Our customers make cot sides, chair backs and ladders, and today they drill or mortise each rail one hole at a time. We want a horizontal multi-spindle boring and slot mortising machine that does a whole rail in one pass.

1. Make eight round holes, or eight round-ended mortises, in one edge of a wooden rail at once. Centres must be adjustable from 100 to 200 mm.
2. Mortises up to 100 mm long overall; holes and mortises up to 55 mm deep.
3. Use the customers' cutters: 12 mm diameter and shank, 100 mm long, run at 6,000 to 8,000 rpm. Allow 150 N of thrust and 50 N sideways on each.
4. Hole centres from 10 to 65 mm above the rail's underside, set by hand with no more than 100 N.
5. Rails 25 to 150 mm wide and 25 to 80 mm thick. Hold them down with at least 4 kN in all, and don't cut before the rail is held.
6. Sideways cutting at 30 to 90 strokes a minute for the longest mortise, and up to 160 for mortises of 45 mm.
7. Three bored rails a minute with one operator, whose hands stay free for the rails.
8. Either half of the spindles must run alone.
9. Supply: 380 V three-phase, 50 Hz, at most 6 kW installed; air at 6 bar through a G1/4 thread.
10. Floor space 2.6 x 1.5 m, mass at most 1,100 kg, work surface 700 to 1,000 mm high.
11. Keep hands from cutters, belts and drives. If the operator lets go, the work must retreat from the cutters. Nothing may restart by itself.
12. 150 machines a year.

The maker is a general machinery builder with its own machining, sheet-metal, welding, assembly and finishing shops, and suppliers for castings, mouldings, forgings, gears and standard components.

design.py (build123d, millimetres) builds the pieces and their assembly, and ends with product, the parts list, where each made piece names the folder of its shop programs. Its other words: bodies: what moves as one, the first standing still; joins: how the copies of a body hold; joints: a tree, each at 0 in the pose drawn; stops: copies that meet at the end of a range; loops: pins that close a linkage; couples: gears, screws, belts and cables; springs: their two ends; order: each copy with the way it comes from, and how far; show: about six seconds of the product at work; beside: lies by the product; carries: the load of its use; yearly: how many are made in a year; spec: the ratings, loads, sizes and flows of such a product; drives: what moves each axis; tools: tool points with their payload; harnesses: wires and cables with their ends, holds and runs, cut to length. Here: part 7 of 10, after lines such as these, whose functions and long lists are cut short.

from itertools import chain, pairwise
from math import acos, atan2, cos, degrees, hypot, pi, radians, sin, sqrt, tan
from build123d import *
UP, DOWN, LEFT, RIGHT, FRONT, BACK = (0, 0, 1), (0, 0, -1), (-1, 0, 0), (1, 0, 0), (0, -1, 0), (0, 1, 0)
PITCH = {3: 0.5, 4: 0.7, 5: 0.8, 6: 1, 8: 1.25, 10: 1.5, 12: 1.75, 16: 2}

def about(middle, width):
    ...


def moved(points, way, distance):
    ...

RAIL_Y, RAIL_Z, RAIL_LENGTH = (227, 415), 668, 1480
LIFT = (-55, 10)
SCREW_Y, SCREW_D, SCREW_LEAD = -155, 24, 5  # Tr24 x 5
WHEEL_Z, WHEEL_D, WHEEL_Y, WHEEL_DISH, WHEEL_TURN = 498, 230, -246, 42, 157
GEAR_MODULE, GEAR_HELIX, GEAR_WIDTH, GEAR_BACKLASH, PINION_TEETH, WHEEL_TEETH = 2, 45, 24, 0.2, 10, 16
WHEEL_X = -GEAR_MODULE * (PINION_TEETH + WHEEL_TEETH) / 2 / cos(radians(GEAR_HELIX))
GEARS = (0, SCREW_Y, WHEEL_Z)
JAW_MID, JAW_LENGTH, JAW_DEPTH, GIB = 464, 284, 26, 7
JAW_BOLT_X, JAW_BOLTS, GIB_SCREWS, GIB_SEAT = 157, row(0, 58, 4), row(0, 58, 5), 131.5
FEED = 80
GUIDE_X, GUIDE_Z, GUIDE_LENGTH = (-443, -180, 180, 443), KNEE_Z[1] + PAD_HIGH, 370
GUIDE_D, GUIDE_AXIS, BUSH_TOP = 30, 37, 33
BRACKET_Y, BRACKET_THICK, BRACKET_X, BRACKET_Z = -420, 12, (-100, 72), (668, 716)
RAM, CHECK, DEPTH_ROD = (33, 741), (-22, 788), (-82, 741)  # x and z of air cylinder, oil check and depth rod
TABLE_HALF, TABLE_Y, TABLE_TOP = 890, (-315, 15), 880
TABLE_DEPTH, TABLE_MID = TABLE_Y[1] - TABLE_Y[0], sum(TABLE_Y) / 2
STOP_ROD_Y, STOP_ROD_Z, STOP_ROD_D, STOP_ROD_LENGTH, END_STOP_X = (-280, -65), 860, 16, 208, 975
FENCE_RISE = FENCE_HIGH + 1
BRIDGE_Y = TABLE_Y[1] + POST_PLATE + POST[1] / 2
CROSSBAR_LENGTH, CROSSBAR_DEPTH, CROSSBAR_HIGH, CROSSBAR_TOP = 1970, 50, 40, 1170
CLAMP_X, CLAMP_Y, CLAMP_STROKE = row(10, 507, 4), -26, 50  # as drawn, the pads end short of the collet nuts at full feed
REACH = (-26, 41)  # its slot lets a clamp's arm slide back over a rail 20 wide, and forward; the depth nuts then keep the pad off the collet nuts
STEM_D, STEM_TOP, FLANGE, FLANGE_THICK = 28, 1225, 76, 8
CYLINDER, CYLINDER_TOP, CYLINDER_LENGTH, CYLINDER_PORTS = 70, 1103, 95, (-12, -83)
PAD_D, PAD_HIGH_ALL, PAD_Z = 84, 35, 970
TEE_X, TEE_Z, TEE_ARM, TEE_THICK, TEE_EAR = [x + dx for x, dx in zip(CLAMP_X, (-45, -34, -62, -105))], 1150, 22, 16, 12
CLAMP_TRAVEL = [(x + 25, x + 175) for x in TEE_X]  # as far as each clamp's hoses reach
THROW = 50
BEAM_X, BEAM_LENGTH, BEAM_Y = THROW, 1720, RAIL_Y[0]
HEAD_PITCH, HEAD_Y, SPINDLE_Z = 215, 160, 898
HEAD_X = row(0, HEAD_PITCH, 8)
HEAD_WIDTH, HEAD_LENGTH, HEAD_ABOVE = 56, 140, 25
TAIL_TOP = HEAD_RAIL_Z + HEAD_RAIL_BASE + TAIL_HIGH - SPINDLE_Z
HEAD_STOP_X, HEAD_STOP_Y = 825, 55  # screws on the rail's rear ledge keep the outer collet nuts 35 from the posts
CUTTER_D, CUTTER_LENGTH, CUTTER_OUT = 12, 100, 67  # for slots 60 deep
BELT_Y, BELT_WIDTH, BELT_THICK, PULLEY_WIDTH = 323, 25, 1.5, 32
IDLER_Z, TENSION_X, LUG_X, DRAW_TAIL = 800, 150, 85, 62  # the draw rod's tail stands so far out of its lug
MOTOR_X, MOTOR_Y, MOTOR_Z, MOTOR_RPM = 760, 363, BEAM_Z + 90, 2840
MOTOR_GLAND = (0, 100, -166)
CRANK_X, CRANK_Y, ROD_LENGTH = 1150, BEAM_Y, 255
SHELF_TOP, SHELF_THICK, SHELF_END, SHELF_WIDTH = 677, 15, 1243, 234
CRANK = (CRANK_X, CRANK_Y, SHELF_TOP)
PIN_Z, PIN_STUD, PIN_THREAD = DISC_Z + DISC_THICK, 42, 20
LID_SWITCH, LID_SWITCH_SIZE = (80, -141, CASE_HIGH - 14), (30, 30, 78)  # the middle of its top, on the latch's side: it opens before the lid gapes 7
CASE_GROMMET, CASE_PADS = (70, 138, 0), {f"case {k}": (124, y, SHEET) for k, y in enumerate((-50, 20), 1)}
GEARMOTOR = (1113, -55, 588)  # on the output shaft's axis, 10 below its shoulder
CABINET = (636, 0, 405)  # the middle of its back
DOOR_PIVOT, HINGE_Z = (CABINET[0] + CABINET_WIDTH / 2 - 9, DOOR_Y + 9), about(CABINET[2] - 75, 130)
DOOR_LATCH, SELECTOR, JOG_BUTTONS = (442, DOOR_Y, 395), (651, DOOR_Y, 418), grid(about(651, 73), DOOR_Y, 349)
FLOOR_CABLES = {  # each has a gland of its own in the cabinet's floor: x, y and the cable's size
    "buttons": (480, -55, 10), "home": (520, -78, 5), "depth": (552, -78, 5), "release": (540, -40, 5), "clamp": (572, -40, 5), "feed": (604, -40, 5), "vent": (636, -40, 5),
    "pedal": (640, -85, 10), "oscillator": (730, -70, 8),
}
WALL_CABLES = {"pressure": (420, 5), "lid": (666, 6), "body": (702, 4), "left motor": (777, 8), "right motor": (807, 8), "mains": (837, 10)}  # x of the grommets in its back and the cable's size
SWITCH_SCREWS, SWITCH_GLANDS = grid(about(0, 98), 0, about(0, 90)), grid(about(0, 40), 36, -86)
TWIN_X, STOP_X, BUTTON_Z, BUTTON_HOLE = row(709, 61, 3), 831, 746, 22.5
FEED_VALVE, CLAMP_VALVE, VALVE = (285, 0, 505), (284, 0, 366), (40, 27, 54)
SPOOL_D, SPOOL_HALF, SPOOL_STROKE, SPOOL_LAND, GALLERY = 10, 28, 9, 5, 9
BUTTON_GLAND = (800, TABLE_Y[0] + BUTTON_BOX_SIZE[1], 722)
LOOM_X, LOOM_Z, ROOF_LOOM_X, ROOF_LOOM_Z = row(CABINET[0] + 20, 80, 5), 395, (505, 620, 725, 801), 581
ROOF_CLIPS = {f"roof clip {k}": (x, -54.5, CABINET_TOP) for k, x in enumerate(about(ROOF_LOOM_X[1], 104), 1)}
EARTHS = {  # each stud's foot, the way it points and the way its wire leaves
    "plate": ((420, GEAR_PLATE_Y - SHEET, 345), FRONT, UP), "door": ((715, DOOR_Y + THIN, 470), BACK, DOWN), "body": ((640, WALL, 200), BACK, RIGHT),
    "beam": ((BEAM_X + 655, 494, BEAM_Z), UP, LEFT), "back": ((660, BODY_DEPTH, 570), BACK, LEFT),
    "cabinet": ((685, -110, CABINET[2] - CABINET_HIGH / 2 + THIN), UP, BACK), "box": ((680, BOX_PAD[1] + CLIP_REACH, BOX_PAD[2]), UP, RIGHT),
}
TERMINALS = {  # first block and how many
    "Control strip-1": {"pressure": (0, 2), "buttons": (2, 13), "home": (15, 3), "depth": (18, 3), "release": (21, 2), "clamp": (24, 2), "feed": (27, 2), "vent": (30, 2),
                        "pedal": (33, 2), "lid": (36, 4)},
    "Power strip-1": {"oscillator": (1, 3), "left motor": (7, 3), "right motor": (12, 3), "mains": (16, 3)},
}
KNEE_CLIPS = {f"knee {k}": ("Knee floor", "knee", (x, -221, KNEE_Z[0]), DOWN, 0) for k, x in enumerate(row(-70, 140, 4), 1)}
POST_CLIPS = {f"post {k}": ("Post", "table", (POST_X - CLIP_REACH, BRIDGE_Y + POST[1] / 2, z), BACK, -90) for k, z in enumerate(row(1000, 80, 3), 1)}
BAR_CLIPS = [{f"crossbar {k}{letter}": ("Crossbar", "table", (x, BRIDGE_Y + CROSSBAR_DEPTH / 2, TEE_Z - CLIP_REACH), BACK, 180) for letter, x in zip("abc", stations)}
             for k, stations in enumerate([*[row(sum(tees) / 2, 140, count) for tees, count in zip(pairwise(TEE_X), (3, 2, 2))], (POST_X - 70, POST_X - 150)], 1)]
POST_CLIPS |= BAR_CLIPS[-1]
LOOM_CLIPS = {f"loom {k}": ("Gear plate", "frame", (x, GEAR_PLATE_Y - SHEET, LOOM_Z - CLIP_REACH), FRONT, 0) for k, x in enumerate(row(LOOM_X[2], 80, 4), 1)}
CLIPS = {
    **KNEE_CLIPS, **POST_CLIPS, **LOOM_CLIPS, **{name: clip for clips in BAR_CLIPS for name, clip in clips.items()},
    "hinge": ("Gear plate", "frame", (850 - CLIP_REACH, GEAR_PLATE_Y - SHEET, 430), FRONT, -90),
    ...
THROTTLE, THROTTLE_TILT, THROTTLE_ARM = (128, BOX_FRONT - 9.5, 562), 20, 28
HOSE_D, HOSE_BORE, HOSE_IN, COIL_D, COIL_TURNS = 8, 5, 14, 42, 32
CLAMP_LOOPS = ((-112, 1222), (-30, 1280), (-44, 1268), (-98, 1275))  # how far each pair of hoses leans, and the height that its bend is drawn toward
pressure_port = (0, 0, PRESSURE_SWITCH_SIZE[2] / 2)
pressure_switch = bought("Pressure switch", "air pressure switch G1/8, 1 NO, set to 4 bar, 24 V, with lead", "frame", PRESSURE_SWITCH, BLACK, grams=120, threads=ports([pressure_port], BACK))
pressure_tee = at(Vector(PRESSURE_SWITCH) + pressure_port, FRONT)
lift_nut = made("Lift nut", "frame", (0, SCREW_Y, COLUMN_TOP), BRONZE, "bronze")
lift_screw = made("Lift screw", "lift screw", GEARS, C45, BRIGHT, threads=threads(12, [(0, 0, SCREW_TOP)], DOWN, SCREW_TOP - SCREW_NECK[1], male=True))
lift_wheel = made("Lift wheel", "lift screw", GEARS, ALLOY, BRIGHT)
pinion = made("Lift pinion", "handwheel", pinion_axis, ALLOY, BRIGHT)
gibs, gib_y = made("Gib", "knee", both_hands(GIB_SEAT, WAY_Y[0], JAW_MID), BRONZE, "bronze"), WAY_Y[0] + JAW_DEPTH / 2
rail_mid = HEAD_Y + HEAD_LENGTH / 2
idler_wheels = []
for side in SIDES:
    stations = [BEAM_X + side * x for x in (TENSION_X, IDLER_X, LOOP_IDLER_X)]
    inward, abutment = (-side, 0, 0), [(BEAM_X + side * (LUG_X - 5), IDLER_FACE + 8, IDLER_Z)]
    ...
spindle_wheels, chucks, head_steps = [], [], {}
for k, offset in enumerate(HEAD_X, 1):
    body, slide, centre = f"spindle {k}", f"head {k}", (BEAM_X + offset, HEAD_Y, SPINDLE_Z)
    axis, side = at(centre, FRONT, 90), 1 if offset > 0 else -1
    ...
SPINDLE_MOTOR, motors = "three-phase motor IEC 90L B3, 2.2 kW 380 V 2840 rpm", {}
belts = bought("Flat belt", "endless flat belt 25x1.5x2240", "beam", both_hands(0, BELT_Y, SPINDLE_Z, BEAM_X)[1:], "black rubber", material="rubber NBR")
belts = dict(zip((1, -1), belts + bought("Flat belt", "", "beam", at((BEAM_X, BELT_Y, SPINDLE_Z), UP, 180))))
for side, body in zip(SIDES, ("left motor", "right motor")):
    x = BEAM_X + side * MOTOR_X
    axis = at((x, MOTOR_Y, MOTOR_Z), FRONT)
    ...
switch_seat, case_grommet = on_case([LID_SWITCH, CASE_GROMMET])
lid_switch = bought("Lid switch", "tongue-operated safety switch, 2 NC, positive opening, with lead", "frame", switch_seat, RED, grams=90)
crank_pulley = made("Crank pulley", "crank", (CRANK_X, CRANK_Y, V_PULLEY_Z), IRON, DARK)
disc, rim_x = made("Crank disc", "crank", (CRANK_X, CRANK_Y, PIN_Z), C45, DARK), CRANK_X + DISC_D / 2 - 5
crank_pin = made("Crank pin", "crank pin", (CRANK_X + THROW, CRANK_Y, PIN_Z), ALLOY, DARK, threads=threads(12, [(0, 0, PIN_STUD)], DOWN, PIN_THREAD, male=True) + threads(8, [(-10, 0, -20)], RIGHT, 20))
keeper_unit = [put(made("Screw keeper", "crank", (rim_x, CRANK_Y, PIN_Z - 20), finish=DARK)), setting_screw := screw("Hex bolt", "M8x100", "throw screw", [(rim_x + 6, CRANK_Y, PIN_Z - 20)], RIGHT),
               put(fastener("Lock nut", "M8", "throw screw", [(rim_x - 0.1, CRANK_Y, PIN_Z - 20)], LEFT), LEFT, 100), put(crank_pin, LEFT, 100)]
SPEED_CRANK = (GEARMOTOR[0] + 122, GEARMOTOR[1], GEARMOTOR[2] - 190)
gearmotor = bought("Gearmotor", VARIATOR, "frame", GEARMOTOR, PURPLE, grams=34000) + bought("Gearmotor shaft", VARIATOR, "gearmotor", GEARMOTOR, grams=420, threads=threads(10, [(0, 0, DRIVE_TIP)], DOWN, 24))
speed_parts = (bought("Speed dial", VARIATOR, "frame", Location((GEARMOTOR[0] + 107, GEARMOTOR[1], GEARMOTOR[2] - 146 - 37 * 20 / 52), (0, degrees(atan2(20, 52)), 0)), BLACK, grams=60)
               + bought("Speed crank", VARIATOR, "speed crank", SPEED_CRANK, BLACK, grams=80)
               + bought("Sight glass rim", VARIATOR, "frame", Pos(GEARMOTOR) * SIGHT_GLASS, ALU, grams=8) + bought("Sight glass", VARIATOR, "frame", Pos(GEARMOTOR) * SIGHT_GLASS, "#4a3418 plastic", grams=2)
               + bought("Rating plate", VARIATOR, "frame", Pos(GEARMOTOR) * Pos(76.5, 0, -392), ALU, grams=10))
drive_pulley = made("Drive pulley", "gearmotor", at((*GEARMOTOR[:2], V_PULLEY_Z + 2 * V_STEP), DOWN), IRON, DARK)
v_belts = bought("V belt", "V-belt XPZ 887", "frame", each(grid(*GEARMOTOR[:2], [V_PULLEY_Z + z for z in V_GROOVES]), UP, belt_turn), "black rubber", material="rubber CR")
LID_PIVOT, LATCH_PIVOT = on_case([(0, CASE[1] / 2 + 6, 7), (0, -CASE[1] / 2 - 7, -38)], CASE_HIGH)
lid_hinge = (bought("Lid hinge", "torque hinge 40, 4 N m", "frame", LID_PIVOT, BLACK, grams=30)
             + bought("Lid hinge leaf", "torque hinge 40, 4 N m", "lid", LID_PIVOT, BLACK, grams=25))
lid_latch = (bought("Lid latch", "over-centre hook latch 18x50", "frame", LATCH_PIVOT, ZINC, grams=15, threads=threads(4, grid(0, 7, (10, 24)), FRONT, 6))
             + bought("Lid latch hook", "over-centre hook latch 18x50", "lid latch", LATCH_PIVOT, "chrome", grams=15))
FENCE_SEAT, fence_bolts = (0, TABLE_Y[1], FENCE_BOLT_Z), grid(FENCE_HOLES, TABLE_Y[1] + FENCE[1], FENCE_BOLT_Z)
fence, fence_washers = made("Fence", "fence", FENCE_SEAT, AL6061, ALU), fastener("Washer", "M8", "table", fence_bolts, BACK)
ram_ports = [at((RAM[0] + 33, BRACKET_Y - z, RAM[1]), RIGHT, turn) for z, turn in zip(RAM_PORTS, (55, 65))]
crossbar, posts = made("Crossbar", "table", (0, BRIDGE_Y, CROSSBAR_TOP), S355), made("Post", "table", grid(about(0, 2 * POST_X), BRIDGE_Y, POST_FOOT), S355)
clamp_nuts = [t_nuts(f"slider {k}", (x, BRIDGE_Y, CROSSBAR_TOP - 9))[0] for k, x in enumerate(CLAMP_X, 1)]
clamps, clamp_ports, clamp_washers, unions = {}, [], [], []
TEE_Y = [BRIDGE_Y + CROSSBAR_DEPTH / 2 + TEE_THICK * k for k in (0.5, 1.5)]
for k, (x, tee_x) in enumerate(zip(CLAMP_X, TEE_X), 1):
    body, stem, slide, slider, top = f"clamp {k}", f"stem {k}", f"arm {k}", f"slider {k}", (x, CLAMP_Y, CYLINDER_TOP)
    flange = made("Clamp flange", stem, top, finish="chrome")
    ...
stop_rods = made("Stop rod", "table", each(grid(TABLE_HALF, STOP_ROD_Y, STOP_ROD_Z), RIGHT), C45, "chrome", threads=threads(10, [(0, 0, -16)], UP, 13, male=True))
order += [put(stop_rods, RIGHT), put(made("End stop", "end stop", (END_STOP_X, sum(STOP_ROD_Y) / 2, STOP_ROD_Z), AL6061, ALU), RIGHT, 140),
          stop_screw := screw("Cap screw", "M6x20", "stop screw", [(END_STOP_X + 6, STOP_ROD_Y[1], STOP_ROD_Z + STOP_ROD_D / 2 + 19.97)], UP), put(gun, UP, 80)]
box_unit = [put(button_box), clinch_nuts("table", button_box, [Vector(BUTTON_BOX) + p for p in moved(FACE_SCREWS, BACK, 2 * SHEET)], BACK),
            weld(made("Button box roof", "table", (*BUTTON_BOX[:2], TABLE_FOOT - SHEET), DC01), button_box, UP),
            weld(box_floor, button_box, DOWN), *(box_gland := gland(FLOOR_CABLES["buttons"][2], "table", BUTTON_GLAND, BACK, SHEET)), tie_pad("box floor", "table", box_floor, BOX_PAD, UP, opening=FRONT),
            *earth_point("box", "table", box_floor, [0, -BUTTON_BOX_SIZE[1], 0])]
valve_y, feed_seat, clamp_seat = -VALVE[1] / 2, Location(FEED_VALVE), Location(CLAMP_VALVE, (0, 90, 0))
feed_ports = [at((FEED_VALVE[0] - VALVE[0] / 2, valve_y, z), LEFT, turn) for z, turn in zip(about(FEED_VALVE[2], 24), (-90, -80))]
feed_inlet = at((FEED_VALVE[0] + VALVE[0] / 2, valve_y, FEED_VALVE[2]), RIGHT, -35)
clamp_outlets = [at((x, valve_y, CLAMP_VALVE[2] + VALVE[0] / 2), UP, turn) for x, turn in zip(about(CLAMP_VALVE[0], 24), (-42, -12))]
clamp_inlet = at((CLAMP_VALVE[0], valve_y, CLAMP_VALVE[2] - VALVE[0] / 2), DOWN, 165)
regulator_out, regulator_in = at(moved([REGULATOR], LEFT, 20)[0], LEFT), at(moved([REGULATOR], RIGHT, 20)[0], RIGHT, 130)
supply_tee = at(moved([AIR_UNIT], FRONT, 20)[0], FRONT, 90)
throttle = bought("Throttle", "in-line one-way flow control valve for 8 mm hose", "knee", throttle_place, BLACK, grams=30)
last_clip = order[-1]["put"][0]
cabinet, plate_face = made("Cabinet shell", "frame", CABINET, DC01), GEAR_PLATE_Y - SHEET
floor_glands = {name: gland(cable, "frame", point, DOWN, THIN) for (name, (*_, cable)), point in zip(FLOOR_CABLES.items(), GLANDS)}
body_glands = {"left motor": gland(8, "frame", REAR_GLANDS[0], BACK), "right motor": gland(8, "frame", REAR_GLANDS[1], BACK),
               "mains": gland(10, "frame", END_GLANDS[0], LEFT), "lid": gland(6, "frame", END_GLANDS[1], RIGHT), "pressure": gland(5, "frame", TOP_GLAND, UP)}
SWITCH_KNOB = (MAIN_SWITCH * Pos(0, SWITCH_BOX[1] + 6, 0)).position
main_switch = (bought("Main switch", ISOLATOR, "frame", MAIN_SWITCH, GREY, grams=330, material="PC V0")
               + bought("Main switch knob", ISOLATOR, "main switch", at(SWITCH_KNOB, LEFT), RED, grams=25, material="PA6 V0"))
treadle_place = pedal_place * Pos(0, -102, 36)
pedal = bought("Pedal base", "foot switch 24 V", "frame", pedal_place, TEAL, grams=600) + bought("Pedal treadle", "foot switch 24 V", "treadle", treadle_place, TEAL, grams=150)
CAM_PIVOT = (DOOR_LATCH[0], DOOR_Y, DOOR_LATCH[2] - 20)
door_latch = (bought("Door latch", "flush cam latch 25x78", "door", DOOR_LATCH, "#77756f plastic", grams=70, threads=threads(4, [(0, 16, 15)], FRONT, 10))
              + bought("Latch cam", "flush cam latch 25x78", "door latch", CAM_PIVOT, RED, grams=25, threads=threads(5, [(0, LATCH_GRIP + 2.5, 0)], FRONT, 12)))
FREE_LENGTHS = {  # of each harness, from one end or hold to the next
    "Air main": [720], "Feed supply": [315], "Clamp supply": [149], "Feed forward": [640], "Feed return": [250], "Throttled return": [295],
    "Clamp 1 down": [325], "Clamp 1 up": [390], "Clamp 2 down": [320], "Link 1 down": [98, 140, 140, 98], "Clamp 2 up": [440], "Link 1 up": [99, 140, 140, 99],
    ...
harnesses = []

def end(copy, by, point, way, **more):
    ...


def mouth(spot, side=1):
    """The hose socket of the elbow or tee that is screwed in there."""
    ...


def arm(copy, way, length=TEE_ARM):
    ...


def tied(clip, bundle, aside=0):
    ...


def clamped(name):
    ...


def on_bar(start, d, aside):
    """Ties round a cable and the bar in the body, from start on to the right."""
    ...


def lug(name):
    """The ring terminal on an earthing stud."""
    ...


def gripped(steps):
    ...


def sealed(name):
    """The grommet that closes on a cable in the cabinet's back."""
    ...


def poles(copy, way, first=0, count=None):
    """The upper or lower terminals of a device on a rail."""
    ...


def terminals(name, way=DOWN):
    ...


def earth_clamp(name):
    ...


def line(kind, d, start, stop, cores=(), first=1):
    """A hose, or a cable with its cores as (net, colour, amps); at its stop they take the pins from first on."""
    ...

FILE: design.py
def harness(name, ends, holds, runs, lines, **more):
    lengths = iter(FREE_LENGTHS.get(name, ()))
    runs = [run if isinstance(run, dict) else {"via": run} for run in runs]
    for run in runs:
        run["via"] = [v for stop in run["via"][:-1] for v in ((stop, 0 if run.get("dressed") else next(lengths, 0)) if isinstance(stop, str) else (list(stop),))] + run["via"][-1:]
    harnesses.append({"name": name, "ends": ends, "holds": holds, "runs": runs, "cables": lines, **more})


def hose(name, start, stop, *points):
    harness(name, {"a": start, "b": stop}, {}, [["a", *points, "b"]], [line(HOSE, HOSE_D, "a", "b")])


def field_cable(name, kind, d, cores, start, run, holds, blocks):
    """A cable from a switch to its terminals in the cabinet."""
    harness(name, {"a": start, "x": terminals(blocks)}, holds, [["a", *run, "x"]], [line(kind, d, "a", "x", cores)], after=pedal[0])


def earthed_cable(name, kind, d, cores, start, run, holds, blocks):
    """A cable whose jacket ends inside the cabinet: its last core goes to the earth bar, the others to their terminals."""
    entry, inward, size = holds[run[-1]]["at"], UP if blocks in FLOOR_CABLES else FRONT, kind.split()[0].partition("x")[2]
    jacket = {"by": "strip", "at": list(moved([entry], inward, 28 if inward == UP else 13)[0]), "along": [-w for w in inward]}
    harness(name, {"a": start, "jacket": jacket, "x": terminals(blocks), "earth": earth_clamp(blocks)}, holds, [["a", *run, "jacket"], ["jacket", "x"], ["jacket", "earth"]],
            [line(kind, d, "a", "jacket", cores)], after=pedal[0],
            wires=[[net, f"jacket.{k}", "earth.1" if net == "PE" else f"x.{k}", f"{size} mm2 {colour}", amps] for k, (net, colour, amps) in enumerate(cores, 1)])


def phases(net, amps):
    return [(f"{net}{k}", colour, amps) for k, colour in enumerate(("brown", "black", "grey"), 1)] + [("PE", "green-yellow", 0)]


def coil_cores(net):
    return [(net, "brown", 0.13), ("0V", "blue", 0.13)]


def sensor_cores(net):
    return [("+24V", "brown", 0.2), ("0V", "blue", 0.1), (net, "black", 0.2)]


# ---- Air, 6 bar: service unit to blow gun, feed valve and clamp regulator; each valve to both ends of its cylinders
# At rest the feed valve keeps the rod side under air: 1,680 N hold the table at home. It goes in only while one coil (FEED) fills the far side and the other (VENT) empties the rod side.
# The clamps' line is throttled to 0.5 l/s at its valve: the pads come down at 50 mm/s with little more than their own friction, and their force then grows by about 400 N a second.
HOSE, PAIRED = "black PU hose 8x5", about(0, HOSE_D + 0.4)
hose("Air main", mouth(supply_tee, -1), mouth(regulator_in, -1), (925, 0, 165), (870, -70, 150), (700, -100, 160), (520, -115, 165), (400, -125, 162), (340, -108, 155))
hose("Feed supply", mouth(regulator_in), mouth(feed_inlet), (320, -20, 240), (326, -66, 340), (333, -66, 420))
hose("Clamp supply", mouth(regulator_out), mouth(clamp_inlet), (232, -35, 255), (220, -18, 300))
hose("Feed forward", mouth(feed_ports[1]), mouth(ram_ports[1]), (246, -130, 540), (215, -225, 600), (150, -265, 625), (103, -330, 650), (100, -380, 685), (99, -425, 708), (92, -510, 715))
hose("Feed return", mouth(feed_ports[0]), arm(throttle[0], RIGHT, THROTTLE_ARM), (248, -120, 505), (220, -190, 533))
hose("Throttled return", arm(throttle[0], LEFT, THROTTLE_ARM), mouth(ram_ports[0]), (62, -235, 603), (68, -300, 637), (83, -370, 683))
for k, (x, tee_x, (lean, top)) in enumerate(zip(CLAMP_X, TEE_X, CLAMP_LOOPS)):
    for n, stroke in enumerate(("down", "up")):
        hose(f"Clamp {k + 1} {stroke}", mouth(clamp_ports[k][n]), arm(unions[k][n], UP),
             (x - 26 + lean / 2, CLAMP_Y - 8 - 22 * n, 1170), (x + lean, 25, top - 12 + 12 * n), ((3 * tee_x + x + lean) / 4, TEE_Y[n] - 4, 1205))
        if k:
            clips = {clip: tied(clip, HOSE_D, PAIRED[n]) for clip in BAR_CLIPS[k - 1]}
            harness(f"Link {k} {stroke}", {"a": arm(unions[k - 1][n], RIGHT), "b": arm(unions[k][n], LEFT)}, clips, [["a", *clips, "b"]], [line(HOSE, HOSE_D, "a", "b")], after=last_clip)
RISER = ["wall high", (345, -11, 572), (358, -2, 603), (395, 40, 607), "body top 1"]
harness("Clamp line", {"a": mouth(clamp_outlets[0]), "b": mouth(pressure_tee, -1)}, {clip: tied(clip, HOSE_D, PAIRED[0]) for clip in RISER if clip in CLIPS},
        [["a", (322, -46, 430), *RISER, "b"]], [line(HOSE, HOSE_D, "a", "b")], after=last_clip)
for n, (stroke, start, lead_in) in enumerate((("down", pressure_tee, []), ("up", clamp_outlets[1], [(345, -22, 430), *RISER, (570, 56, 601)]))):
    route = [*lead_in, "body top 2", (760, 68, 606), (880, 72, 660), (930, 80, 760), *POST_CLIPS]
    harness(f"Bridge {stroke}", {"a": mouth(start), "b": arm(unions[-1][n], RIGHT)}, {clip: tied(clip, HOSE_D, PAIRED[n]) for clip in route if clip in CLIPS},
            [["a", *route, "b"]], [line(HOSE, HOSE_D, "a", "b")], after=last_clip)

# ---- Current
# Mains 3 x 380 V, 12 A: 4 x 2.5 cable through the main switch to isolator and 16 A breaker. Control 24 V DC, 2.5 A: the fused supply in the cabinet.
# Spindle motors, 4.8 A each, and oscillator motor, 2 A: a contactor with overload relay and a 4 x 1.5 cable each.
# Feed valve and clamp valve, two coils of 0.13 A each: the logic module's outputs, 2 x 0.5 cables.
# Table end switches, 3 x 0.25 leads; pressure switch, 2 x 0.5; pedal, 3 x 1.5 rubber cord: inputs of the logic module.
# Emergency stop and lid switch: in series in both channels of the safety relay. The stop and the three twin buttons share a 14 x 0.5 cable; the lid has a 4 x 0.5 lead.
# Earth: a star from the earth bar, with a core to each motor, the pedal and the button box, and a wire to a stud each on gear plate, cabinet, door and body; a 6 mm2 strap joins body and beam.
# The supply's 0V is linked to the earth bar, so a first earth fault in the control circuit blows its fuse.
LOOM = [(228, -95, 460), (207, -95, 377), (197, -95, 280), (220, -100, 205), (280, -110, 155)]
BUTTON_CORES = {  # net: colour, amps and its pin in the button box
    "STOP1": ("red", 0.1, "stop.1"), "LID1": ("red", 0.1, "stop.2"), "STOP2": ("violet", 0.1, "stop.3"), "LID2": ("violet", 0.1, "stop.4"),
    "ENABLE": ("orange", 1.3, "s2.1"), "SWEEP": ("brown", 0.7, "s3.1"),
    **{f"{net}{k}": ("black", 0.7, f"s{k}.{pin}") for k in (1, 2, 3) for net, pin in (("HOLD", 2), ("START", 3))},
    "PE": ("green-yellow", 0, "earth.1"),
}
BUTTON_CABLE, STRIP_Y = 9.6, BUTTON_GLAND[1] - 12
box_ends = {name: end(copy, "ferrule", (0, 0, 44), UP, row=list(UP), pitch=10) for name, copy in (*[(f"s{k}", f"Twin contacts-{k}") for k in (1, 2, 3)], ("stop", "Stop contacts-1"))}
harness("Button cable", {"jacket": {"by": "strip", "body": "table", "at": [BUTTON_GLAND[0], STRIP_Y, BUTTON_GLAND[2]], "along": list(BACK)}, "x": terminals("buttons"), "earth": lug("box"), **box_ends},
        {"box": gripped(box_gland), "box floor": tied("box floor", 5.4), "knee corner": tied("knee corner", BUTTON_CABLE), "deck": tied("deck", BUTTON_CABLE, 5), "floor": gripped(floor_glands["buttons"])},
        [["jacket", "box", (775, -85, 716), (660, -80, 690), (550, -175, 662), "knee corner", (340, -175, 610), (270, -115, 500), *moved(LOOM[1:], RIGHT, 16), "deck", "floor", "x"],
         ["s1", "box floor", "jacket"], *[[name, "jacket"] for name in ("s2", "s3", "stop")], ["earth", "box floor"]],
        [line("14x0.5 flexible control cable", BUTTON_CABLE, "jacket", "x", [(net, colour, amps) for net, (colour, amps, _) in BUTTON_CORES.items()])], after=pedal[0],
        wires=[*[[net, f"jacket.{k}", pin, f"0.5 mm2 {colour}", amps] for k, (net, (colour, amps, pin)) in enumerate(BUTTON_CORES.items(), 1)], ["ENABLE", "s2.1", "s1.1", "0.5 mm2 orange", 0.7]])
harness("End switch leads", {"home": end("Sensor-1", "lead", (0, 0, -50), DOWN), "depth": end("Sensor-2", "lead", (0, 0, -50), DOWN), "home x": terminals("home"), "depth x": terminals("depth")},
        {**{clip: tied(clip, bundle) for clip, bundle in zip(KNEE_CLIPS, (4.6, 4.6, 9.2, 9.2))}, "deck": tied("deck", 9.2, -5),
         **{f"{name} gland": gripped(floor_glands[name]) for name in ("home", "depth")}},
        [["home", (-501, -205, 625), (-460, -235, 588), (-400, -235, 612), (-350, -233, 645), *KNEE_CLIPS, (225, -190, 635), (236, -115, 560), *LOOM, "deck", "home gland", "home x"],
         ["depth", (-70, -343, 716), (-72, -343, 668), (-68, -295, 640), (-50, -250, 650), "knee 3"], ["deck", "depth gland", "depth x"]],
        [line("3x0.25 sensor cable", 4.6, name, f"{name} x", sensor_cores(name.upper())) for name in ("home", "depth")], after=pedal[0])
with_cabinet = {"after": pedal[0]}  # the valves' leads are tied down before the cabinet hides their mounts
COILS = {"feed": ("Feed coil-1", RIGHT), "vent": ("Feed coil-2", LEFT), "clamp": ("Clamp coil-1", RIGHT), "release": ("Clamp coil-2", LEFT)}
harness("Valve leads", {**{name: end(copy, "lead", (14 * way[0], -42, 31), way) for name, (copy, way) in COILS.items()}, **{f"{name} x": terminals(name) | with_cabinet for name in COILS}},
        {"wall middle": tied("wall middle", 5), "wall low": tied("wall low", 10.4), "deck rear": tied("deck rear", 12), **{f"{name} gland": gripped(floor_glands[name]) | with_cabinet for name in COILS}},
        [["feed", (352, -36, 540), "wall middle", (371, -7, 366), "wall low", (366, -10, 210), (395, -22, 152), "deck rear"], ["vent", (340, -42, 435), (371, -24, 366), "wall low"],
         ["clamp", "wall low"], ["release", (222, -62, 280), (235, -75, 190), (272, -65, 150), (340, -50, 143), "deck rear"], *[["deck rear", f"{name} gland", f"{name} x"] for name in COILS]],
        [line("2x0.5 cable", 5, name, f"{name} x", coil_cores(name.upper())) for name in COILS], after=last_clip)
field_cable("Pressure switch lead", "2x0.5 cable", 5, [("PEDAL", "brown", 0.2), ("GRIPPED", "blue", 0.2)], end(pressure_switch[0], "lead", (25, 45, pressure_port[2]), RIGHT),
            [(660, 134, 650), "top", (620, 125, 420), (440, 70, 250), "wall"], {"top": gripped(body_glands["pressure"]), "wall": sealed("pressure")}, "pressure")
field_cable("Lid switch lead", "4x0.5 cable", 5.7, [(net, colour, 0.1) for net, colour in (("LID1", "brown"), ("SAFE1", "blue"), ("LID2", "black"), ("SAFE2", "white"))],
            end(lid_switch[0], "lead", (0, 0, -LID_SWITCH_SIZE[2] - 12), DOWN),
            [*CASE_PADS, (1232, 390, SHELF_TOP + 28), (*case_grommet[:2], SHELF_TOP + 6), (*case_grommet[:2], SHELF_TOP - 15), (1150, 420, 600), (1000, 403, 530), "end", (800, 330, 470), (670, 70, 245), "wall"],
            {**{pad: tied(pad, 5.7) for pad in CASE_PADS}, "end": gripped(body_glands["lid"]), "wall": sealed("lid")}, "lid")
earthed_cable("Pedal cord", "3x1.5 rubber cable", 10, [("ENABLE", "brown", 0.3), ("PEDAL", "blue", 0.3), ("PE", "green-yellow", 0)], end(pedal[0], "lead", (-55, -36, 30), LEFT),
              [(504, -362, 14), (397, -419, 6), (320, -394, 6), (310, -320, 12), (400, -262, 85), (484, -212, 143), (570, -145, 143), "floor"], {"floor": gripped(floor_glands["pedal"])}, "pedal")
earthed_cable("Oscillator cable", "4x1.5 cable", 8, phases("OSC", 2), end(gearmotor[0], "lead", (-62, -88, -340), LEFT),
              [(995, -150, 222), (942, -142, 172), (872, -135, 149), (790, -115, 146), "floor"], {"floor": gripped(floor_glands["oscillator"])}, "oscillator")
for k, (side, (body, _, x, unit)) in enumerate(motors.items()):  # a U between two clamps rolls with the sweep, under the motor's overhang
    ties = on_bar((-480, 500)[k], 8, (-10, 0)[k])
    earthed_cable(f"{body.capitalize()} cable", "4x1.5 continuous-flex PUR cable", 8, phases(f"M{k + 1}L", 4.8), end(unit[0], "lead", MOTOR_GLAND, DOWN),
                  [(x - side * 45, 580, 912), (x - side * 100, 570, 860), (x - side * 108, 548, 775), "sled", (side * 470, 530, 690), (side * 450, 505, 590), "back", (side * 680, 535, 535), "rear",
                   (side * 690, 390, 510), (ties["bar 1"]["at"][0] - 100, 260, 290), *ties, (WALL_CABLES[body][0] - 10, 170, 232), "wall"],
                  {"sled": clamped(f"{body} sled"), "back": clamped(f"{body} wall"), "rear": gripped(body_glands[body]), **ties, "wall": sealed(body)}, body)
harness("Beam earth", {"a": lug("beam"), "b": lug("back")}, {"sled": clamped("earth sled"), "back": clamped("earth wall")}, [["a", "sled", (500, 493, 700), (480, 488, 610), "back", "b"]], [],
        wires=[["PE", "a.1", "b.1", "6 mm2 green-yellow flex", 0]], after=pedal[0])
harness("Body earth", {"a": lug("body"), "x": earth_clamp("body")}, {"wall": sealed("body"), "earth": tied("earth", 3.7)}, [["a", (689, 28, 217), (701, 22, 232), "wall", "earth", "x"]], [],
        wires=[["PE", "a.1", "x.1", "2.5 mm2 green-yellow", 0]], after=pedal[0])
harness("Cabinet earth", {"a": lug("cabinet"), "x": earth_clamp("cabinet")}, {}, [["a", "x"]], [], wires=[["PE", "a.1", "x.1", "2.5 mm2 green-yellow", 0]], after=pedal[0])
harness("Supply cable", {"a": {"by": "open", "at": [-942, 520, 60], "out": list(UP)}, "b": end(main_switch[0], "lead", SWITCH_GLANDS[1], DOWN)}, {},
        [["a", "b"]], [line("4x2.5 cable", 10, "a", "b", phases("MAINS", 12))], after=pedal[0])
ties = on_bar(-730, 10, 10.5)
earthed_cable("Mains cable", "4x2.5 cable", 10, phases("L", 12), end(main_switch[0], "lead", SWITCH_GLANDS[0], DOWN),
              [(-975, 290, 370), "end", *ties, (WALL_CABLES["mains"][0] - 10, 180, 234), "wall"], {"end": gripped(body_glands["mains"]), **ties, "wall": sealed("mains")}, "mains")

# ---- In the cabinet
# With the lid shut, the emergency stop out and all three contactors dropped (their NC poles 7), the safety relay gives ENABLE.
# Each starter has its stop key in series with its start key, and pole 4 bridges the start key, so nothing starts again by itself. Pole 5 is the coil, through the overload's contact.
# The wiring decides what each of the logic module's relays can do:
#   CLAMP is fed from ENABLE through the pedal.
#   FEED is fed through the pedal, the clamps' pressure switch (GRIPPED) and pole 6 of either spindle starter (READY), so one bank can work alone.
#   INCH feeds the same coil through the NC poles 8 of both spindle starters (STOPPED).
#   VENT, and SWEEP for the oscillator's keys, are fed from ENABLE.
#   RELEASE is fed by the home sensor alone, so no clamp opens with a cutter in the work.
# When the power fails, the table returns and the clamp valve stays where it was put last.
# The logic module's program:
#   CLAMP from a new tread at home. RELEASE instead whenever PEDAL is dead or the cycle is over: lifting the foot, or the emergency stop, sends the table home and opens the clamps.
#   AUTO, while the pedal is held: FEED and VENT from GRIPPED until DEPTH and a dwell, for 60 s at most.
#   MANUAL: FEED and VENT while the forward button is held; once STOPPED has stood for 30 s, INCH and VENT, with no need of the pedal.
#     The table then stands on VENT alone until the back button is pressed, the pedal is lifted or a spindle motor starts.
#   A tread at MANUAL with STOPPED stores the time from CLAMP to GRIPPED for the work as set. A pad that finds no wood goes further, which takes 0.02 s a millimetre:
#     if GRIPPED comes over 0.2 s late or early, there is no FEED, and RELEASE follows.
#   SWEEP while START1 or START2 is live, and at MANUAL with STOPPED.
#   If START1 or START2 drops away from home, FEED, VENT and SWEEP drop, and the table returns with the work clamped.
GEAR = {"isolator": "Isolator-1", "breaker": "Breaker-1", "k1": "Motor starter-1", "k2": "Motor starter-2", "k3": "Motor starter-3", "supply": "Power supply-1",
        "safety": "Safety relay-1", "logic": "Logic module-1"}
CONTROL = "0.75 mm2 blue 600 V"  # insulated for the mains, whose looms it shares
NETS = [  # net, wire, amps, and the terminals that it links in turn; two wires in one clamp share a twin ferrule
    *[net for p in (1, 2, 3) for net in (
        (f"L{p}", "2.5 mm2 black", 12, f"mains.{p}, isolator low.{p}"),
        (f"A{p}", "2.5 mm2 black", 12, f"isolator top.{p}, breaker top.{p}"),
        (f"B{p}", "2.5 mm2 black", 12, f"breaker low.{p}, k1 top.{p}, k2 top.{p}, k3 top.{p}" + f", supply top.{p}" * (p < 3)),
        (f"M1L{p}", "1.5 mm2 black", 4.8, f"k1 low.{p}, left motor.{p}"),
        (f"M2L{p}", "1.5 mm2 black", 4.8, f"k2 low.{p}, right motor.{p}"),
        (f"OSC{p}", "1.5 mm2 black", 2, f"k3 low.{p}, oscillator.{p}"),
        (f"HOLD{p}", CONTROL, 0.7, f"buttons.{2 * p + 5}, k{p} low.4"),
        (f"START{p}", CONTROL, 0.7, f"buttons.{2 * p + 6}, k{p} low.5, k{p} top.4" + f", logic top.{10 + p}" * (p < 3)))],
    *[net for c in (1, 2) for net in (
        (f"STOP{c}", CONTROL, 0.1, f"safety low.{2 * c - 1}, buttons.{2 * c - 1}"),
        (f"LID{c}", CONTROL, 0.1, f"buttons.{2 * c}, lid.{2 * c - 1}"),
        (f"SAFE{c}", CONTROL, 0.1, f"lid.{2 * c}, safety low.{2 * c}"))],
    *[(f"DROPPED{k}", CONTROL, 0.1, link) for k, link in enumerate(("safety top.4, k3 top.7", "k3 low.7, k2 low.7", "k2 top.7, k1 top.7", "k1 low.7, safety top.5"), 1)],
    *[("PE", "2.5 mm2 green-yellow", 0, f"earth bar.{k}, {terminal}") for k, terminal in enumerate(("earth.1", "supply low.4", "door earth.1", "buttons.13"), 1)],
    ("PE>0V", "0.75 mm2 green-yellow 600 V", 0, "earth bar.5, supply low.2"),
    ("+24V", "0.75 mm2 red 600 V", 2.5, "home.1, depth.1, safety top.2, supply low.1, safety top.3, logic top.1, selector.1, forward.1, back.1"),
    ("0V", "0.75 mm2 white 600 V", 2.5, "supply low.2, vent.2, feed.2, clamp.2, release.2, depth.2, home.2, k1 top.5, k2 top.5, k3 top.5, safety top.1, logic top.2"),
    ("ENABLE", CONTROL, 2, "buttons.5, pedal.1, k1 low.8, logic low.5, safety low.5, logic low.11"),
    ("LEFT OFF", CONTROL, 0.2, "k1 top.8, k2 top.8"),
    ("STOPPED", CONTROL, 0.2, "k2 low.8, logic low.9, logic top.9"),
    ("PEDAL", CONTROL, 0.3, "pressure.1, pedal.2, logic low.1, logic top.3"),
    ("GRIPPED", CONTROL, 0.2, "pressure.2, k1 top.6, k2 top.6, logic top.10"),
    ("READY", CONTROL, 0.2, "k1 low.6, k2 low.6, logic low.3"),
    ("FEED", CONTROL, 0.2, "logic low.10, feed.1"),
    ("SWEEP", CONTROL, 0.7, "logic low.12, buttons.6"),
    ("AUTO", CONTROL, 0.1, "selector.2, logic top.4"),
    ("FORWARD", CONTROL, 0.1, "forward.2, logic top.5"),
    ("BACK", CONTROL, 0.1, "back.2, logic top.6"),
    ("HOME", CONTROL, 0.2, "home.3, logic low.7, logic top.7"),
    ("DEPTH", CONTROL, 0.1, "depth.3, logic top.8"),
    *[(name.upper(), CONTROL, 0.2, f"logic low.{2 * k}, {name}.1") for k, name in enumerate(("clamp", "feed", "vent", "release"), 1)]]
cabinet_ends = {**{name: terminals(name, UP) for name in chain(*TERMINALS.values())}, "earth bar": poles("Earth bar-1", UP, 0, 5), **{f"{name} low": poles(copy, DOWN) for name, copy in GEAR.items()}}
upper_ends = {f"{name} top": poles(copy, UP) for name, copy in GEAR.items()}
door_ends = {name: end(f"Contact block-{k}", "ferrule", (0, 0, 44), UP, row=list(UP), pitch=10) for k, name in enumerate(("selector", "forward", "back"), 1)}
lower_loom, upper_loom = ({f"{name} {k}": {"at": [x, plate_face - out, z], "along": list(RIGHT)} for k, x in enumerate(stations, 1)}
                          for name, stations, out, z in (("fork", LOOM_X, 15.3, LOOM_Z), ("roof", ROOF_LOOM_X, 27, ROOF_LOOM_Z)))
branches = [{"via": via, "dressed": True, "cover": "ties"} for via in ([*chain(*zip(lower_loom, LOOM_CLIPS)), "fork 5"], [*chain(*zip(upper_loom, ROOF_CLIPS)), "roof 3", "roof 4"])]
for loom, ends in ((lower_loom, cabinet_ends), (upper_loom, upper_ends)):
    branches += [{"via": [name, min(loom, key=lambda fork: abs(loom[fork]["at"][0] - e["at"][0]))], "dressed": True} for name, e in ends.items()]
harness("Cabinet wiring", {**cabinet_ends, **upper_ends, **door_ends, "earth": lug("plate"), "door earth": lug("door")},
        {**lower_loom, **upper_loom, **{clip: tied(clip, 22) for clip in LOOM_CLIPS}, **{clip: tied(clip, 16.4) for clip in ROOF_CLIPS},
         "hinge": tied("hinge", 10), "door": tied("door", 10), "door middle": tied("door middle", 5.7)},
        [*branches, {"via": ["fork 1", (440, plate_face - 15.3, LOOM_Z), (440, plate_face - 27, ROOF_LOOM_Z), "roof 1"], "dressed": True, "cover": "ties"},
         {"via": ["earth", (EARTHS["plate"][0][0], plate_face - 3, 378), (470, plate_face - 5, 378), "fork 1"], "dressed": True},
         {"via": ["fork 5", (850, plate_face - 10, LOOM_Z), "hinge"], "dressed": True},
         {"via": ["hinge", (862, -70, 530), (865, -125, 470), (835, -160, 415), "door"], "cover": "spiral"},
         ["door", "door middle", "forward"], *[["door", name] for name in ("selector", "back", "door earth")]], [],
        wires=[[net, a, b, wire, amps] for net, wire, amps, linked in NETS for a, b in pairwise(linked.split(", "))], after=pedal[0])


# ================================================================ Axes

def joint(name, kind, on, point, axis, span=None, moves=None, **more):
    return {"name": name, "type": kind, "on": on, "moves": moves or name, "at": list(point), "axis": list(axis), **({"range": list(span)} if span else {}), **more}


# The stem of a clamp with no work under it is raised to the top: its lowered pad then clears the spindles at every lift.
STEM_RANGE = (TABLE_TOP + CLAMP_STROKE - PAD_Z, CROSSBAR_TOP - CYLINDER_TOP - FLANGE_THICK)  # from the lowered pad on the table to the flange under the arm
HEAD_ROW = sorted([*HEAD_X, *about(0, 2 * (HEAD_STOP_X - 5) + HEAD_WIDTH)])  # with its belt slack, a head slides until it meets its neighbour or a stop screw
DEPTH_AXIS, DEPTH_TURN = (DEPTH_ROD[0], BRACKET_Y - FEED, DEPTH_ROD[1]), round(360 * FEED / PITCH[10])  # from the whole feed to none
LIFT_PER_DEGREE = SCREW_LEAD / 360 * PINION_TEETH / WHEEL_TEETH
joints = [joint("lift", "slide", "frame", GEARS, UP, LIFT, "knee"),
          joint("handwheel", "hinge", "knee", (WHEEL_X, SCREW_Y, WHEEL_Z), BACK, [round(v / LIFT_PER_DEGREE) for v in LIFT]),
          joint("lift screw", "hinge", "knee", GEARS, UP),
          joint("lock lever", "screw", "knee", (GIB_SEAT, gib_y, JAW_MID), RIGHT, (0, 61), pitch=PITCH[8]),  # until its tip meets the body's wall
          joint("feed", "slide", "knee", (0, TABLE_MID, GUIDE_Z + GUIDE_AXIS), BACK, (0, FEED), "table"),
          joint("depth nut", "screw", "table", DEPTH_AXIS, BACK, (0, DEPTH_TURN), pitch=PITCH[10]),
          joint("depth lock nut", "screw", "table", DEPTH_AXIS, BACK, (0, DEPTH_TURN), pitch=PITCH[10], after={"depth nut": DEPTH_TURN}),
          *[joint(f"slider {k}", "slide", "table", (x, BRIDGE_Y, CROSSBAR_TOP), RIGHT, (left - x, right - x), holds_by=[nut, *crossbar])
            for k, (x, (left, right), nut) in enumerate(zip(CLAMP_X, CLAMP_TRAVEL, clamp_nuts), 1)],
          # A loosened arm also swivels about its bolt, and a loosened stem in its arm
          *[joint(f"arm {k}", "slide", f"slider {k}", (x, BRIDGE_Y, CROSSBAR_TOP), FRONT, REACH, holds_by=[f"Clamp arm-{k}", washer]) for k, (x, washer) in enumerate(zip(CLAMP_X, clamp_washers), 1)],
          *[joint(f"stem {k}", "slide", f"arm {k}", (x, CLAMP_Y, CROSSBAR_TOP), UP, STEM_RANGE, after={f"clamp {k}": CLAMP_STROKE}, holds_by=[f"Set screw M10x12-{k}", f"Clamp stem-{k}"])
            for k, x in enumerate(CLAMP_X, 1)],
          *[joint(f"clamp {k}", "slide", f"stem {k}", (x, CLAMP_Y, CYLINDER_TOP), DOWN, (0, CLAMP_STROKE)) for k, x in enumerate(CLAMP_X, 1)],
          # With the blow gun lifted off, the end stop also slides in to the table; its screw and the crank pin's nut also come right off
          joint("end stop", "slide", "table", (END_STOP_X, STOP_ROD_Y[1], STOP_ROD_Z), RIGHT, (0, TABLE_HALF + STOP_ROD_LENGTH - END_STOP_X - 12),
                after={"stop screw": 180}, holds_by=stop_screw["put"] + stop_rods[1:], comes_out=True),
          joint("stop screw", "screw", "end stop", (END_STOP_X + 6, STOP_ROD_Y[1], STOP_ROD_Z + STOP_ROD_D / 2), UP, (0, 180), pitch=PITCH[6]),
          joint("fence", "slide", "table", FENCE_SEAT, UP, (0, FENCE_RISE), holds_by=fence + fence_washers[:1]),
          joint("gearmotor", "hinge", "frame", GEARMOTOR, DOWN),
          joint("crank", "hinge", "frame", CRANK, DOWN),
          joint("throw screw", "hinge", "crank", (rim_x, CRANK_Y, PIN_Z - 20), LEFT, (-THROW * 360 / PITCH[8], 0), after={"pin nut": 90}),
          joint("throw", "slide", "crank", (CRANK_X + THROW, CRANK_Y, PIN_Z - 20), RIGHT, (-THROW, 0), "crank pin"),
          joint("pin nut", "screw", "crank pin", (CRANK_X + THROW, CRANK_Y, PIN_Z + 25), UP, (0, 90), pitch=PITCH[12]),
          joint("rod", "hinge", "crank pin", (CRANK_X + THROW, CRANK_Y, PIN_Z + 14), UP),
          joint("sweep", "slide", "frame", (BEAM_X, BEAM_Y, RAIL_Z + 16), RIGHT, (-2 * THROW, 0), "beam"),
          *[joint(body, "hinge", "beam", (x, MOTOR_Y, MOTOR_Z), FRONT) for body, _, x, _ in motors.values()],
          *[joint(f"head {k}", "slide", "beam", (BEAM_X + x, rail_mid, SPINDLE_Z + TAIL_TOP), RIGHT, (left - x + HEAD_WIDTH, right - x - HEAD_WIDTH), holds_by=[f"Head wedge-{k}", "Head rail-1"])
            for k, (left, x, right) in enumerate(zip(HEAD_ROW, HEAD_ROW[1:], HEAD_ROW[2:]), 1)],
          *[joint(body, "hinge", f"head {k}", (x, HEAD_Y, SPINDLE_Z), FRONT) for k, (body, _, x, _) in enumerate(spindle_wheels, 1)],
          *[joint(f"collet nut {k}", "screw", f"spindle {k}", nose, FRONT, (0, 3600), pitch=1.5, comes_out=True) for k, nose, _ in chucks],
          *[joint(f"cutter {k}", "slide", f"spindle {k}", nose, FRONT, (0, CUTTER_LENGTH - CUTTER_OUT), after={f"collet nut {k}": 360}, holds_by=grip, comes_out=True) for k, nose, grip in chucks],
          *[joint(body, "hinge", "beam", (x, BELT_Y, IDLER_Z), FRONT) for body, _, x, _ in idler_wheels],
          *[joint(name, "slide", "frame", moved([FEED_VALVE], BACK, valve_y)[0], UP, (0, SPOOL_STROKE)) for name in ("feed valve", "vent valve")],
          joint("clamp valve", "slide", "frame", moved([CLAMP_VALVE], BACK, valve_y)[0], LEFT, (0, SPOOL_STROKE)),
          joint("speed crank", "hinge", "frame", SPEED_CRANK, RIGHT, holds_by=[speed_parts[1], gearmotor[0]]),

          joint("lid latch", "hinge", "frame", LATCH_PIVOT, RIGHT, (0, 60), holds_by=lid_latch),
          joint("lid", "hinge", "frame", LID_PIVOT, LEFT, (0, 100), after={"lid latch": 60}, holds_by=lid_hinge),
          joint("door", "hinge", "frame", (*DOOR_PIVOT, CABINET[2]), UP, (0, 95), after={"door latch": 90}),
          joint("door latch", "hinge", "door", CAM_PIVOT, FRONT, (0, 90), holds_by=door_latch),
          joint("selector", "hinge", "door", SELECTOR, FRONT, (0, 90), holds_by=["Selector knob-1", "Selector bezel-1"]),
          joint("main switch", "hinge", "frame", SWITCH_KNOB, RIGHT, (0, 90), holds_by=main_switch),
          joint("stop button", "slide", "table", (STOP_X, TABLE_Y[0], BUTTON_Z), BACK, (0, 4)),
          joint("treadle", "hinge", "frame", treadle_place.position, treadle_place.x_axis.direction, (0, 8))]
couples = [{"follows": "lift screw", "drive": "handwheel", "ratio": PINION_TEETH / WHEEL_TEETH, "between": lift_wheel + pinion},
           {"follows": "lift", "drive": "lift screw", "ratio": SCREW_LEAD / 360, "between": lift_nut + lift_screw},
           {"follows": "throw", "drive": "throw screw", "ratio": PITCH[8] / 360, "between": crank_pin + setting_screw["put"]},
           {"follows": "crank", "drive": "gearmotor", "between": crank_pulley + drive_pulley, "belt": v_belts[0]},
           *[{"follows": body, "drive": motors[side][0], "between": [pulley, motors[side][1]], "belt": belts[side], "crossed": pulley.startswith("Idler")}
             for body, pulley, _, side in spindle_wheels + idler_wheels]]
